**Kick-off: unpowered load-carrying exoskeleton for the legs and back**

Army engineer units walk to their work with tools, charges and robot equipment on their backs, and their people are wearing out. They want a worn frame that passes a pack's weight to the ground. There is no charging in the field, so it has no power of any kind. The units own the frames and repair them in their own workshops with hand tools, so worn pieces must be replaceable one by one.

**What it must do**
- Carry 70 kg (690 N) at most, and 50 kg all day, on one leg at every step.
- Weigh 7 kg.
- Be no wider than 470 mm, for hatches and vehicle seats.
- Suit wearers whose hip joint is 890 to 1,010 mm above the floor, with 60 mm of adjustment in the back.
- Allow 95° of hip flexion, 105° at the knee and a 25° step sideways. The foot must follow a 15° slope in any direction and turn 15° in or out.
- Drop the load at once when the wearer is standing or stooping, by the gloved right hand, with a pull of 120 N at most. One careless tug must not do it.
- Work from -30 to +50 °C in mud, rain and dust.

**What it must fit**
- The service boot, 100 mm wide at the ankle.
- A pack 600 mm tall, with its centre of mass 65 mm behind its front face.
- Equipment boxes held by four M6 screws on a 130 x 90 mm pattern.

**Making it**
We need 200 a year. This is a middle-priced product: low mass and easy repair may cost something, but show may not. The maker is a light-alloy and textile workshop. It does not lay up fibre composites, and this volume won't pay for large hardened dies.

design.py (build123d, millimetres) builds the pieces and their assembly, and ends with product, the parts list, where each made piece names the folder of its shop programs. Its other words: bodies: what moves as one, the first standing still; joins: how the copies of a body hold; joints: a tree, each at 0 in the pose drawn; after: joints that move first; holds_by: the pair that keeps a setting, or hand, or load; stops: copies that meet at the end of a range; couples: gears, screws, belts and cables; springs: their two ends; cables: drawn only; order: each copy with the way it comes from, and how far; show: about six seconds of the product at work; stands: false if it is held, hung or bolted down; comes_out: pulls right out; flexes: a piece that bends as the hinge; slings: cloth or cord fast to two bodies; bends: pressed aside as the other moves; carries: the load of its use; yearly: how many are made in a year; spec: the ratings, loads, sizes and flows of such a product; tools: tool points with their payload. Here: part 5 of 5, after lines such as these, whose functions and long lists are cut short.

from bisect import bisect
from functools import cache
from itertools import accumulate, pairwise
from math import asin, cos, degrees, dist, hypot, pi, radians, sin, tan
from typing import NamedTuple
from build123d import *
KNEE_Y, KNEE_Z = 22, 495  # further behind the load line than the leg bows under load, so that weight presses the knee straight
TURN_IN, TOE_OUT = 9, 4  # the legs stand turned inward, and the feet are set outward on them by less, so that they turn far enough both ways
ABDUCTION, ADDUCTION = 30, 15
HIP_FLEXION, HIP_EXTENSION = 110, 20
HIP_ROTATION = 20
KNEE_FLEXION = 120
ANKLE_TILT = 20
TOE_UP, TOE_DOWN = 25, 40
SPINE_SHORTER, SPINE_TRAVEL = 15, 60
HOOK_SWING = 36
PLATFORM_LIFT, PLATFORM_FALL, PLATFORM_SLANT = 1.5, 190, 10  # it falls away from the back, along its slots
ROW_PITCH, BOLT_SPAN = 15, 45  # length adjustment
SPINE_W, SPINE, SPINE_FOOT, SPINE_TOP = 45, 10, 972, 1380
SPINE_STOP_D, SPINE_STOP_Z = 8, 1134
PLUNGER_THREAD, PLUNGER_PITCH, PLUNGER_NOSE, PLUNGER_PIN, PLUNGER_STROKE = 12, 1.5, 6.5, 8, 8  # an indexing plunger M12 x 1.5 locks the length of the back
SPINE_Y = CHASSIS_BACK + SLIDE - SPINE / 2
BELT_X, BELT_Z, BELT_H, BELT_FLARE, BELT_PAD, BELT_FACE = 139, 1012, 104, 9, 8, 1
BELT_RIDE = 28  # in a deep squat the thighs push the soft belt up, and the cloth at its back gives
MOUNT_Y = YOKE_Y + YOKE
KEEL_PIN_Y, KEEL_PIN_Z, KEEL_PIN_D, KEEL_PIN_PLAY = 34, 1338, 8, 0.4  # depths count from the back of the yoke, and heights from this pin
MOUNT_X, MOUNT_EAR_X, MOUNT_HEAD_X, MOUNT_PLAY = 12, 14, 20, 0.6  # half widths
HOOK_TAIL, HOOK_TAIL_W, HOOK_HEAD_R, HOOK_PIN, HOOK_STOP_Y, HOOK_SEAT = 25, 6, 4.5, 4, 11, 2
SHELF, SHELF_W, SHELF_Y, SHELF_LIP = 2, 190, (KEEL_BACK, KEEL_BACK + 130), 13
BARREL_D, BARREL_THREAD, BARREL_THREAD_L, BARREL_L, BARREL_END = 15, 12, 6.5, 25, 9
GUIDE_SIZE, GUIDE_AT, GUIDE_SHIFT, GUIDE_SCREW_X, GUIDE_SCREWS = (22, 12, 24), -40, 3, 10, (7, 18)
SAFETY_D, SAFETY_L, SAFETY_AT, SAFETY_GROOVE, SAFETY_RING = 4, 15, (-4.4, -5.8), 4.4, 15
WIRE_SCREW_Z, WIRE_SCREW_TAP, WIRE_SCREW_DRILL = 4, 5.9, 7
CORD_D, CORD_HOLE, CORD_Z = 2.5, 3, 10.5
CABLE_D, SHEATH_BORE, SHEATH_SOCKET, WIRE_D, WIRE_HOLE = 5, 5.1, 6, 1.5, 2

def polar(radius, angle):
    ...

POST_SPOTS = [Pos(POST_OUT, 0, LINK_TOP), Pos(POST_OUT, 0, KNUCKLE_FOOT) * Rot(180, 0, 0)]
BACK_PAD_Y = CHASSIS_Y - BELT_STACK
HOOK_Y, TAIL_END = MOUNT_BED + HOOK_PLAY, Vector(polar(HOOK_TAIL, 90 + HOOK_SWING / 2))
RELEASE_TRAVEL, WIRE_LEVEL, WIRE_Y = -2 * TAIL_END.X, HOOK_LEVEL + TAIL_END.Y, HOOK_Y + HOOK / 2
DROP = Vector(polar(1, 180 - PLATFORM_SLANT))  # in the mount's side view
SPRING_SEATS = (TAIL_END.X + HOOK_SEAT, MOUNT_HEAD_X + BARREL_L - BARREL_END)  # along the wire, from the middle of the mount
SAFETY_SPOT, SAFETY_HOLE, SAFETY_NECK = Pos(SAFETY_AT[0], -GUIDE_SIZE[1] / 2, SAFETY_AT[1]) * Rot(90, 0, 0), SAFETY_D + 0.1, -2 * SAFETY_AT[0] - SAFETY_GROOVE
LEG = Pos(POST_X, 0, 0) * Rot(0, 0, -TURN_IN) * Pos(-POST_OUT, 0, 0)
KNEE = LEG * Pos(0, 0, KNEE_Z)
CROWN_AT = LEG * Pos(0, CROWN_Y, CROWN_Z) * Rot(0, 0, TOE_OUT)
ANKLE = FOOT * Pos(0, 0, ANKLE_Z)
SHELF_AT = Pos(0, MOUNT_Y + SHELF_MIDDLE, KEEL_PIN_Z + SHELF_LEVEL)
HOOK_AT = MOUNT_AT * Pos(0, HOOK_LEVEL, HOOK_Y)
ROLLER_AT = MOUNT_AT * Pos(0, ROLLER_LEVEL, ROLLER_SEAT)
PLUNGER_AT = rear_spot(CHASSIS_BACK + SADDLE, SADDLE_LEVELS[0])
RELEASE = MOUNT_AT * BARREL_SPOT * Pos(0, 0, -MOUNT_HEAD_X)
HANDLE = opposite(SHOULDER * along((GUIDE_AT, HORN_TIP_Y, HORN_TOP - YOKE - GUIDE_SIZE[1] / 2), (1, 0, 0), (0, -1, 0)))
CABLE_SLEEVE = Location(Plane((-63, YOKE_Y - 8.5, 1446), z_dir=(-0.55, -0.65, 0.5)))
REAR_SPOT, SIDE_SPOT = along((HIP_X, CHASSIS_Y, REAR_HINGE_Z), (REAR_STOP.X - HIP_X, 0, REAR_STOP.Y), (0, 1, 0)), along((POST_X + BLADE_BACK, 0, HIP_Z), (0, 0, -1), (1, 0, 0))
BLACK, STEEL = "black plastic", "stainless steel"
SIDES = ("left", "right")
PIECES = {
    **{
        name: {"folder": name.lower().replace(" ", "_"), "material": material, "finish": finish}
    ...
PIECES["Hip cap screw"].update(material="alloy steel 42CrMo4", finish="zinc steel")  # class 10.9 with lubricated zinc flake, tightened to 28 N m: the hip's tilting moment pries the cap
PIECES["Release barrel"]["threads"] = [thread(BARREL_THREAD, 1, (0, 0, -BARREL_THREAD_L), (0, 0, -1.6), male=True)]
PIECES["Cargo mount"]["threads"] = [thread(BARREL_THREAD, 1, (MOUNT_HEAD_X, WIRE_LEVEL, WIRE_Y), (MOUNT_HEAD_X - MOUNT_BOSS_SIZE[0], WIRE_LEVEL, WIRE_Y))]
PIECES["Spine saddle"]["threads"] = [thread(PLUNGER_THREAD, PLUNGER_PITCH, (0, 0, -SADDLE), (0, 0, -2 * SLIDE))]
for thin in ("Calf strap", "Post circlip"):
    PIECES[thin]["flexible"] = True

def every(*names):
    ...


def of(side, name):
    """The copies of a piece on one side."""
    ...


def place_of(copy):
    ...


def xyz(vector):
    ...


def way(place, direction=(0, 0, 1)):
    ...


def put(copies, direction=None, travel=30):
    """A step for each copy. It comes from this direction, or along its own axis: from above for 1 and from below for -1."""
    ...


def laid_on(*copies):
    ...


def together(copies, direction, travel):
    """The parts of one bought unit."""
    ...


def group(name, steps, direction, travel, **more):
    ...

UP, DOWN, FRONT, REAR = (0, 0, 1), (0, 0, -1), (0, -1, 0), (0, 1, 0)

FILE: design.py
def leg(side):
    """Bodies, joins, joints, stops, slings and order of one leg."""
    sign = 1 if side == "left" else -1

    def all_of(*names):
        return [copy for name in names for copy in of(side, name)]

    def one(name):
        return of(side, name)[0]

    def hinge(name, on, moves, place, axis, low, high, **more):
        (x, y, z), (u, v, w) = place.position, axis
        return {"name": f"{side} {name}", "type": "hinge", "on": on, "moves": moves, "at": xyz((sign * x, y, z)), "axis": [u, sign * v, sign * w], "range": [low, high], "lifted": True, **more}

    def stops(name, ends, *between):
        return [{"joint": f"{side} {name}", "at": end, "between": list(between)} for end in ends]

    def screwed(nut, ring, screw):
        return put(nut, -1, 8) + put(ring, 1, 5) + put(screw, 1, 18)

    def soft_clamp(k):
        return screwed(t_nuts[k], washers[k], clamps[k])

    def anchor(k):
        return screwed(*(of(side, name)[k] for name in ("Anchor nut", "Instep washer", "Anchor screw")))

    def pivots(ks):
        return [step for k in ks for step in put(pins[k], -1, 14) + put(dowels[k - 2:k - 1] if k > 1 else [], 1, 12) + put(caps[k], 1, 5) + put(cap_screws[k], 1, 14)]

    def length_bolts(k):
        return put(of(side, "Length washer")[2 * k:][:2], 1, 5) + put(of(side, ("Thigh bolt", "Shin bolt")[k]), 1, (42, 27)[k])

    def hip_cap(k):
        return together([races[2 * k + 1], cages[2 * k + 1]], -1, 8) + put([of(side, name)[k] for name in ("Hip shim", "Hip cap", "Hip cap screw")], 1, 22)

    t_nuts, washers, clamps, carriers = (of(side, name) for name in ("T-nut", "Wide washer", "Clamp screw", "Calf carrier"))
    pins, bushes, caps, cap_screws, dowels = (of(side, f"Pivot {name}") for name in ("pin", "bush", "cap", "cap screw", "stop"))
    races, cages, seals, hip_stops = (of(side, name) for name in ("Thrust race", "Thrust bearing", "Hip seal", "Hip stop"))
    arm, hip, thigh, shin, arch, foot = (f"{side} {name}" for name in ("pelvic arm", "hip link", "thigh", "shin", "ankle arch", "foot"))
    sleeves, straps = all_of("Sleeve half", "Other sleeve half"), of(side, "Calf strap")
    bodies = {
        arm: all_of("pelvic arm", "Hip bush") + cages + seals + sleeves,
        hip: all_of("Hip link", "Hip pin", "Post washer", "Post circlip") + races[2:] + [of(side, name)[1] for name in ("Hip stop", "Hip shim", "Hip cap", "Hip cap screw")],
        thigh: all_of("thigh link", "link cover", "thigh liner", "post cover", "Cover hem", "Cover stud", "Post bush", "Knee shell", "Thigh bolt") + bushes[:2] + all_of("Length washer")[:2],
        shin: all_of("Shin shell", "Knee buffer", "Buffer sleeve", "Buffer screw", "Knee liner", "Kneecap screw", "Shin liner", "Calf strap", "Calf carrier", "Calf padding", "Calf closure", "Calf stud", "Stud screw", "Strap screw")
        + all_of("Shin tongue", "Tongue cover", "Shin bolt", "Stem pin", "ankle fork", "Crown pin", "Crown washer", "Crown screw, thread lock")
        + pins[:2] + caps[:2] + cap_screws[:2] + all_of("Length washer")[2:] + washers[4:] + t_nuts[4:] + all_of("Long T-nut"),
        arch: all_of("Ankle arch", "Crown bush") + bushes[2:] + dowels,
        foot: all_of("Heel loop", "Upright screw, thread lock", "Boot platform", "Tread", "Instep band", "Instep face", "Instep padding", "Ladder strap", "Ladder tab", "Ratchet buckle", "Ratchet screw", "Strap keeper", "Tab screw")
        + pins[2:] + caps[2:] + cap_screws[2:] + clamps + washers[:4] + t_nuts[:4] + all_of("Tab nut", "Anchor screw", "Anchor nut", "Instep washer"),
    }
    pressed = [
        *((copy, "Waist chassis-1") for copy in (one("Rear pin"), hip_stops[0])), *((copy, one("pelvic arm")) for copy in all_of("Hip bush")),
        *((copy, one("Hip link")) for copy in (one("Hip pin"), hip_stops[1])), *((copy, one("thigh link")) for copy in all_of("Post bush")),
        *((copy, one("Knee shell")) for copy in bushes[:2]), *((copy, one("Shin shell")) for copy in pins[:2]), (one("Crown pin"), one("ankle fork")), (one("Stem pin"), one("Shin tongue")),
        *((copy, one("Ankle arch")) for copy in bushes[2:] + dowels + all_of("Crown bush")), *((copy, one("Heel loop")) for copy in pins[2:]),
    ]
    glued = [("thigh liner", "link cover"), ("Knee liner", "Shin shell"), ("Shin liner", "Tongue cover"), ("Tread", "Boot platform"), ("Instep padding", "Instep face")]
    outer_half = ("Sleeve half", "Other sleeve half")[sign < 0]
    glued += [(outer_half, "pelvic arm")]  # by a turned-in hem
    glued = [(one(a), one(b)) for a, b in glued] + list(zip(all_of("Calf padding"), carriers)) + [(copy, one("pelvic arm")) for copy in seals]
    glued += [(copy, one("Shin shell")) for copy in all_of("Knee buffer")]  # or they would turn on their one screw
    glued += [(copy, one("thigh link")) for copy in all_of("Cover stud")]
    sewn = [(one(a), one(b)) for a, b in (("Sleeve half", "Other sleeve half"), (outer_half, "post cover"), ("Cover hem", "post cover"), ("Instep face", "Instep band"), ("Calf closure", "Calf carrier"))]  # the closure's hooks grip the other half
    sewn += [(straps[1], carriers[0])]
    glued += [(copy, one("Cover hem")) for copy in all_of("Cover stud")]  # by the cap of each, which comes off its foot with the hem
    welded = [(one("link cover"), one("thigh link")), (one("Tongue cover"), one("Shin tongue"))]  # TIG corner welds all round, in a jig; each box is then heat-treated to T6
    apart = {"after": {f"{SIDES[sign > 0]} hip abduction": ABDUCTION}}  # no lock: the other leg only steps out of the way
    turns = (TURN_IN - HIP_ROTATION, TURN_IN + HIP_ROTATION)
    joints = [  # all swing freely: the "hand" that moves and holds them is the wearer's leg
        hinge("hip abduction", "pelvis", arm, REAR_SPOT, FRONT, -ADDUCTION, ABDUCTION, holds_by="hand", **apart),
        hinge("hip flexion", arm, hip, SIDE_SPOT, (-1, 0, 0), -HIP_EXTENSION, HIP_FLEXION, after={**apart["after"], "soft belt": BELT_RIDE}),
        hinge("hip rotation", hip, thigh, LEG * POST_SPOTS[0], UP, *turns, holds_by="hand", **apart),
        hinge("knee", thigh, shin, KNEE * Pos(0, KNEE_Y, 0), way(LEG, (1, 0, 0)), 0, KNEE_FLEXION, holds_by="hand", **apart),
        hinge("ankle tilt", shin, arch, CROWN_AT, way(CROWN_AT, FRONT), -ANKLE_TILT, ANKLE_TILT, **apart),
        hinge("ankle flexion", arch, foot, ANKLE, way(ANKLE, (1, 0, 0)), -TOE_UP, TOE_DOWN, **apart),
    ]
    ends = [
        *stops("hip abduction", (-ADDUCTION, ABDUCTION), hip_stops[0], one("pelvic arm")), *stops("hip flexion", (-HIP_EXTENSION, HIP_FLEXION), hip_stops[1], one("pelvic arm")),
        *stops("hip rotation", turns, one("Hip link"), one("thigh link")), *stops("knee", (0,), one("Knee buffer"), one("Knee shell")), *stops("knee", (KNEE_FLEXION,), one("Knee shell"), one("Shin shell")),
        *stops("ankle tilt", (-ANKLE_TILT, ANKLE_TILT), one("ankle fork"), one("Ankle arch")), *stops("ankle flexion", (-TOE_UP, TOE_DOWN), dowels[0], one("Heel loop")),
    ]
    instep_steps = [
        *put(one("Instep band")), *put(one("Ratchet buckle"), 1), *put(all_of("Ratchet screw"), 1, 10), *laid_on(one("Ladder strap")), *put(one("Strap keeper"), 1, 10), *put(one("Ladder tab"), 1, 10),
        *(step for k in range(4) for step in soft_clamp(k)), *screwed(one("Tab nut"), all_of("Instep washer")[2], one("Tab screw")), *put(all_of("Instep face", "Instep padding"), -1, 90),
    ]
    foot_steps = [
        *put(one("Boot platform")), *put(one("Tread"), DOWN, 10), *put(one("Heel loop"), UP, 40), *put(all_of("Upright screw, thread lock"), 1, 10),
        *group(f"{side} instep", instep_steps, way(place_of(one("Instep band"))), 120), *anchor(0), *anchor(1),
    ]
    arch_steps = [*put(one("Ankle arch")), *put(bushes[2:] + all_of("Crown bush"), -1, 10)]
    ankle_steps = [
        *foot_steps, *group(f"{side} arch", arch_steps, UP, 130), *pivots((2, 3)),
        *put(one("ankle fork"), UP, 40), *put(one("Crown pin"), -1, 34), *put(one("Crown washer"), 1, 5), *put(one("Crown screw, thread lock"), 1, 14),
    ]
    tongue_steps = [*put(one("Shin tongue")), *put(one("Tongue cover"), 1, 10)]
    shin_steps = [
        *put(one("Shin shell")), *put(all_of("Knee buffer", "Buffer sleeve", "Buffer screw"), 1, 20), *group(f"{side} tongue", tongue_steps, DOWN, 200), *length_bolts(1), *put(all_of("Shin liner"), -1, 30),
        *group(f"{side} knee shell", [*put(one("Knee shell")), *put(bushes[:2], -1, 10)], UP, 80), *pivots((0, 1)),
        *put(one("Knee liner"), -1, 30), *screwed(one("Long T-nut"), washers[8], one("Kneecap screw")),
        *put(straps, 1, 40), *put(washers[4:8], 1, 5), *put(all_of("Strap screw"), 1, 10),
        *put(carriers, 1, 110), *screwed(t_nuts[4], one("Calf stud"), one("Stud screw")), *put(all_of("Calf padding"), UP, 140), *put(one("Calf closure"), 1, 10),
    ]
    thigh_steps = [*put(one("thigh link")), *put(one("link cover"), (-sign * 0.7, 0.7, 0), 30), *put(all_of("Post bush"), 1, 14), *put(all_of("Cover stud"), 1, 10), *laid_on(one("thigh liner"))]
    leg_steps = [*shin_steps, *group(f"{side} thigh link", thigh_steps, UP, 130), *length_bolts(0), *group(f"{side} ankle", ankle_steps, DOWN, 40), *put(one("Stem pin"), 1, 22)]
    hip_steps = [*put(one("Hip link")), *put([one("Hip pin"), hip_stops[1]], -1, 32), *together([races[2], cages[2]], 1, 22)]
    arm_steps = [
        *put(one("pelvic arm")), *put(all_of("Hip bush"), -1, 12), *put(seals, -1, 8),
        *group(f"{side} hip link", hip_steps, (-sign, 0, 0), 30), *hip_cap(1), *laid_on(*sleeves),
    ]
    return {
        "bodies": bodies, "joints": joints, "stops": ends,
        "joins": [[*pair, how] for how, listed in (("press", pressed), ("glue", glued), ("sew", sewn), ("weld", welded), ("snap", [(one("Post circlip"), one("Hip link"))])) for pair in listed],
        "slings": [[copy, arm, thigh] for copy in sleeves] + [[one("anchor strap"), "pelvis", "back"]],
        "bends": [[copy, pusher] for copy in sleeves for pusher in (one("Hip link"), hip_stops[1])],
        "hip order": [*put([one("Rear pin"), hip_stops[0]], -1, 30), *together([races[0], cages[0]], 1, 22), *group(f"{side} arm", arm_steps, REAR, 40), *hip_cap(0)],
        "leg order": [*group(f"{side} leg", leg_steps, DOWN, 100), *put(all_of("Post washer", "Post circlip"), DOWN, 12), *laid_on(*all_of("post cover", "Cover hem"))],
    }


LEGS = [leg(side) for side in SIDES]


def from_legs(key):
    return [entry for limb_ in LEGS for entry in limb_[key]]


def pairs(a, b, how):
    """On each side: all copies of the first piece, joined to the second."""
    return [[copy, of(side, b)[0], how] for side in SIDES for copy in of(side, a)]


STRAP_LAYERS = ("shoulder face", "shoulder carrier", "shoulder tape", "shoulder padding", "strap tab")
BACK = [
    *every("Spine plate", "Spine washer", "Spine screw", "Shoulder yoke", "Cargo mount", "Rest bracket", "Bracket screw", "Rest block", "Rest plate", "Rest nut", "Rest pad", "Rest screw"),
    *every("Fork pin", "Hook pivot", "Hook pin", "Release barrel", "Release spring", "Handle guide", "Guide screw", "Cable sleeve"),
    *every("Harness screw", "Harness nut", "Lock tab", "Tab rivet", "Ladder lock", "Lower ladder lock", "D-ring", "Long chest strap", "Short chest strap", "Strap slider", "Chest buckle"),
    *(of(side, name)[0] for side in SIDES for name in (*STRAP_LAYERS, "load lifter")),
]
JOINS = [  # webbing that is "sewn" to a buckle, lock, slider or ring is looped round its bar, and slides there where it can be set
    *from_legs("joins"),
    ["Spine stop-1", "Waist chassis-1", "press"], ["Rest nut-1", "Rest plate-1", "press"], ["Rest pad-1", "Rest plate-1", "glue"],
    *([copy, "Cargo mount-1", "press"] for copy in every("Fork pin", "Hook pivot", "Hook pin")), ["Hook bush-1", "Release hook-1", "press"],
    ["Cargo shelf-1", "Platform keel-1", "weld"], ["Keel pin-1", "Platform keel-1", "press"],
    *([copy, "Cargo shelf-1", "press"] for copy in every("Cargo nut")),
    ["Lumbar cover-1", "Back plate-1", "sew"], ["Back pad-1", "Back plate-1", "glue"], *([copy, "Belt back-1", "glue"] for copy in every("Sacral pad", "Back pad")),
    *([copy, "Belt back-1", "sew"] for copy in every("Belt face", "Belt binding")), *pairs("Belt keeper", "Belt face", "sew"),
    *pairs("Belt face", "Belt wing", "glue"), *pairs("Belt webbing", "Belt face", "sew"), *pairs("Waist strap", "Belt face", "sew"), *([copy, "Waist buckle-1", "sew"] for copy in every("Waist strap")),
    *pairs("shoulder face", "shoulder carrier", "sew"), *pairs("shoulder padding", "shoulder carrier", "glue"), *pairs("shoulder tape", "shoulder face", "sew"),
    *pairs("Lock tab", "Ladder lock", "sew"), *pairs("load lifter", "Ladder lock", "sew"), *pairs("load lifter", "shoulder tape", "sew"), *pairs("strap tab", "shoulder tape", "sew"),
    *pairs("anchor strap", "Lower ladder lock", "sew"), *pairs("shoulder tape", "Lower ladder lock", "sew"),
    ["D-ring-1", "Left shoulder tape-1", "sew"], ["D-ring-2", "Right shoulder tape-1", "sew"],
    ["Long chest strap-1", "Right shoulder tape-1", "sew"], ["Short chest strap-1", "Left shoulder tape-1", "sew"],
    *([copy, "Long chest strap-1", "sew"] for copy in ("D-ring-3", "Strap slider-1", "Chest buckle-1")), *([copy, "Short chest strap-1", "sew"] for copy in ("D-ring-4", "Chest buckle-1")),
]
BELT_STEPS = [
    *put("Back plate-1", FRONT, 20), *put(every("Back plate nut"), -1, 8), *put(every("Back plate screw"), 1, 16), *put(every("Lumbar foam", "Lumbar cover", "Back pad", "Belt back", "Belt binding", "Sacral pad"), FRONT, 40),
    *laid_on(*every("Left anchor strap", "Right anchor strap")), *put(every("Belt nut"), -1, 16), *put(every("Belt screw"), 1, 16),
    *laid_on(*every("Belt face", "Belt wing", "Belt webbing")), *group("buckle", put("Waist buckle-1") + laid_on(*every("Waist strap")), FRONT, 20), *put(every("Belt keeper"), 1, 20),
]
PLATFORM_WAY = [0, DROP.Y, DROP.X]
PLATFORM_STEPS = [
    *put("Platform keel-1"), *group("shelf", [*put("Cargo shelf-1"), *put(every("Cargo nut"), 1, 5)], REAR, 150), *put("Keel pin-1", -1, 22), *together(every("Roller stud", "Latch roller"), -1, 18),
]
BACK_STEPS = [
    *put("Shoulder yoke-1", REAR, 30), *put("Cargo mount-1", REAR, 20), *put(every("Spine washer", "Spine screw"), 1, 22), *put("Rest bracket-1", UP, 30), *put(every("Bracket screw"), 1, 12),
    *group("rest", [*put("Rest plate-1"), *put("Rest nut-1", 1, 5), *put("Rest pad-1", 1, 10), *put("Rest block-1", -1, 10)], REAR, 20), *put("Rest screw-1", 1, 42),
    *put(every("Fork pin", "Hook pin"), -1, 26),
]
CARGO_STEPS = [
    *group("platform", PLATFORM_STEPS, PLATFORM_WAY, PLATFORM_FALL),  # once the hook is on, its ramp lets the platform click in
    *group("hook", [*put("Release hook-1"), *put("Hook bush-1", 1, 10)], REAR, 30, turn={"at": xyz(HOOK_AT.position), "axis": list(FRONT), "angle": HOOK_SWING - 2}),
    *put("Hook pivot-1", 1, 26),
    *put("Wire stop-1", 1, 20), *put("Release spring-1", 1, 44), *put("Release barrel-1", 1, 30),
]
HARNESS_STEPS = [
    *laid_on(*(of(side, name)[0] for side in SIDES for name in STRAP_LAYERS[:3])), *put(every("Harness nut"), -1, 8), *put(every("Harness screw"), 1, 12),
    *laid_on(*(of(side, name)[0] for side in SIDES for name in STRAP_LAYERS[3:])), *laid_on(*every("Lock tab")), *put(every("Tab rivet"), 1, 10), *put(every("Ladder lock", "Lower ladder lock"), 1, 10), *put(every("D-ring")[:2], 1, 10),
    *laid_on(*every("Long chest strap", "Short chest strap")), *put(every("D-ring")[2:] + every("Strap slider", "Chest buckle"), 1, 10),
    *put("Handle guide-1", FRONT, 34), *put(every("Guide screw"), 1, 12), *put(every("Release handle", "Wire screw", "Safety pin"), 1, 18),
    *put("Cable sleeve-1", UP, 30),  # it is slid along the sheath before that is fitted
    *laid_on(*every("Left load lifter", "Right load lifter")),
]
ORDER = [
    *put("Waist chassis-1"), *put("Spine stop-1", -1, 18), *from_legs("hip order"),
    *put(every("Slide liner")[:2] + every("Spine plate", "Slide liner")[:1] + every("Slide liner")[2:] + every("Spine saddle"), REAR, 20), *put(every("Saddle screw"), 1, 22), *together(every("Plunger body", "Plunger knob"), 1, 16),
    *BACK_STEPS, *from_legs("leg order"), *BELT_STEPS, *CARGO_STEPS, *HARNESS_STEPS,
]
CABLE_WAY = [  # from the hook, through the barrel, round a loop behind the yoke, and along the right horn to the handle
    ("release hook", RELEASE * Pos(0, 0, TAIL_END.X - HOOK_HEAD_R - 2)), ("back", RELEASE * Pos(0, 0, MOUNT_HEAD_X + BARREL_L - SHEATH_SOCKET + 1)),
    *(("back", Location(Plane((x, MOUNT_Y + y, z), z_dir=heading))) for (x, y, z), heading in (((-54, WIRE_Y, KEEL_PIN_Z + WIRE_LEVEL), (-1, 0, 0)), ((-86, 19, 1386), DOWN), ((-57, 13, 1358), (1, 0, 0)), ((-29, 8, 1388), UP), ((-37, 7, 1417), (-0.5, -0.1, 0.85)))),
    ("back", CABLE_SLEEVE), ("back", HANDLE * Pos(0, 0, SHEATH_SOCKET - GUIDE_SIZE[2] - 1)), ("release handle", HANDLE * Pos(0, 0, WIRE_SCREW_Z)),
]
CORD_WAY = [  # a loop through the handle, to pull it by: down from its hole, ahead of it, and the heading
    ("release handle", HANDLE * Location(Plane((0, down, CORD_Z + ahead), z_dir=(0, *polar(1, heading)))))
    for down, ahead, heading in ((0, 0, 0), (6, 0, 0), (44, 8, 20), (53, 19, 90), (42, 27, 180), (-5, 8, 200), (-8.5, 4, 270), (-4.5, 0, 0), (0, 0, 0))
]
CARGO_N, CARGO_KG = 690, 70


def stride(front, back, seconds, more=()):
    """The heel strikes on a straight knee, which the load holds over centre, while the other leg pushes off."""
    return {"seconds": seconds, "move": {
        f"{front} hip flexion": 26, f"{front} knee": 0, f"{front} ankle flexion": -14, f"{front} hip rotation": 14, f"{front} ankle tilt": 6,
        f"{back} hip flexion": -16, f"{back} knee": 38, f"{back} ankle flexion": 24, f"{back} hip rotation": 5, f"{back} ankle tilt": 0, **dict(more),
    }}


def both_legs(seconds, more=(), **moves):
    return {"seconds": seconds, "move": {**{f"{side} {name.replace('_', ' ')}": value for side in SIDES for name, value in moves.items()}, **dict(more)}}


product = {
    "name": "Passive load-carrying exoskeleton",
    "yearly": 200,
    "stands": False,  # it is worn
    "pieces": PIECES,

    "bodies": {
        "pelvis": ["Waist chassis-1"], "back": BACK, "plunger": ["Plunger knob-1"], "cargo platform": every("Platform keel", "Keel pin", "Cargo shelf", "Cargo nut", "Roller stud"), "latch roller": ["Latch roller-1"],
        "release hook": every("Release hook", "Hook bush", "Wire stop"), "release handle": every("Release handle", "Wire screw"), "safety": ["Safety pin-1"],
        "belt": every("Belt face", "Belt wing", "Belt webbing", "Waist strap", "Belt keeper", "Waist buckle"),
        **LEGS[0]["bodies"], **LEGS[1]["bodies"],
    },
    "joins": JOINS,
    "joints": [
        {"name": "spine lock", "type": "slide", "on": "pelvis", "moves": "plunger", "at": xyz(PLUNGER_AT.position), "axis": list(REAR), "range": [0, PLUNGER_STROKE]},
        {
            "name": "spine slide", "type": "slide", "on": "pelvis", "moves": "back", "at": [0, SPINE_Y + SPINE / 2, SPINE_STOP_Z], "axis": list(UP), "range": [-SPINE_SHORTER, SPINE_TRAVEL],
            "after": {"spine lock": PLUNGER_STROKE}, "holds_by": ["Plunger knob-1", "Spine plate-1"],
        },
        *from_legs("joints"),
        {"name": "release safety", "type": "slide", "on": "back", "moves": "safety", "at": xyz((HANDLE * SAFETY_SPOT).position), "axis": way(HANDLE * SAFETY_SPOT), "range": [0, SAFETY_L], "comes_out": True},
        # it leaves its seat and hangs on the wire, which ends its travel; the spring draws it back
        {
            "name": "release handle", "type": "slide", "on": "back", "moves": "release handle", "at": xyz(HANDLE.position), "axis": way(HANDLE), "range": [0, RELEASE_TRAVEL], "comes_out": True,
            "after": {"release safety": SAFETY_L},
        },
        {"name": "release hook", "type": "hinge", "on": "back", "moves": "release hook", "at": xyz(HOOK_AT.position), "axis": list(FRONT), "range": [0, HOOK_SWING]},
        {
            "name": "platform drop", "type": "slide", "on": "back", "moves": "cargo platform", "at": [0, MOUNT_Y + KEEL_PIN_Y, KEEL_PIN_Z], "axis": PLATFORM_WAY, "range": [-PLATFORM_LIFT, PLATFORM_FALL], "comes_out": True,
            "after": {"release safety": SAFETY_L, "release handle": RELEASE_TRAVEL}, "holds_by": "load",  # no setting: it hangs on the shut hook, and once that is drawn the cargo's weight takes it down and off
        },
        {"name": "latch roller", "type": "hinge", "on": "cargo platform", "moves": "latch roller", "at": xyz(ROLLER_AT.position), "axis": list(REAR)},
        # no axis of the frame: the belt's cloth gives where the thighs push it up
        {"name": "soft belt", "type": "hinge", "on": "pelvis", "moves": "belt", "at": [0, BACK_PAD_Y, BELT_Z + BELT_H / 2], "axis": [-1, 0, 0], "range": [0, BELT_RIDE], "flexes": "Belt back-1", "holds_by": "hand"},
    ],
    "stops": [
        *from_legs("stops"),
        *({"joint": "spine slide", "at": end, "between": ["Spine plate-1", "Spine stop-1"]} for end in (-SPINE_SHORTER, SPINE_TRAVEL)),
        {"joint": "spine lock", "at": 0, "between": ["Plunger knob-1", "Plunger body-1"]},
        {"joint": "release hook", "at": 0, "between": ["Release hook-1", "Hook pin-1"]},
        {"joint": "release hook", "at": HOOK_SWING, "between": ["Release hook-1", "Hook pin-2"]},
        {"joint": "release handle", "at": 0, "between": ["Release handle-1", "Handle guide-1"]},
        {"joint": "release safety", "at": 0, "between": ["Safety pin-1", "Handle guide-1"]},
        {"joint": "platform drop", "at": -PLATFORM_LIFT, "between": ["Keel pin-1", "Cargo mount-1"]},
    ],
    "couples": [{"follows": "release hook", "drive": "release handle", "ratio": HOOK_SWING / RELEASE_TRAVEL, "cable": True}],
    "springs": [{"copy": "Release spring-1", **{end: [body, xyz((RELEASE * Pos(0, 0, seat)).position)] for end, body, seat in zip(("from", "to"), ("release hook", "back"), SPRING_SEATS)}}],
    "slings": from_legs("slings"),
    "bends": from_legs("bends"),
    # The frame has no supply, motor, sensor or board. Its cables are the sheath, the steel wire and the pull cord of the load release.
    "cables": [
        {"d": d, "finish": finish, "through": [[body, xyz(place.position), way(place)] for body, place in run]}
        for d, finish, run in ((CABLE_D, "#b9e0c0 plastic", CABLE_WAY[1:-1]), (WIRE_D, STEEL, CABLE_WAY), (CORD_D, "#b9e0c0 fabric", CORD_WAY))
    ],
    "order": ORDER,
    "show": [
        both_legs(0.3, {"spine lock": PLUNGER_STROKE}, hip_abduction=2, hip_rotation=TURN_IN),  # the back is set to the wearer
        {"seconds": 0.3, "move": {"spine slide": 2 * ROW_PITCH}},
        stride("left", "right", 0.8, {"spine lock": 0}), stride("right", "left", 0.8),
        both_legs(1, hip_abduction=16, hip_flexion=70, hip_rotation=20, knee=90, ankle_tilt=-12, ankle_flexion=-22),
        both_legs(0.9, hip_abduction=5, hip_flexion=0, hip_rotation=TURN_IN, knee=0, ankle_tilt=-5, ankle_flexion=0),
        {"seconds": 0.3, "move": {"release safety": SAFETY_L}},
        {"seconds": 0.3, "move": {"release handle": RELEASE_TRAVEL}},
        {"seconds": 0.5, "move": {"platform drop": PLATFORM_FALL}},
    ],
    "carries": [{"on": ["Cargo shelf-1"], "newtons": CARGO_N}],
    "tools": [{"on": "Cargo shelf-1", "at": xyz((SHELF_AT * Pos(0, 0, SHELF)).position), "payload_kg": CARGO_KG}],
    "spec": {
        "grams": 7000,
        "use": "worn, outdoor", "celsius": [-30, 50],
        "work": [{"drive": "release handle", "by": "hand", "out": "release hook", "travel": HOOK_SWING}],
    },
}
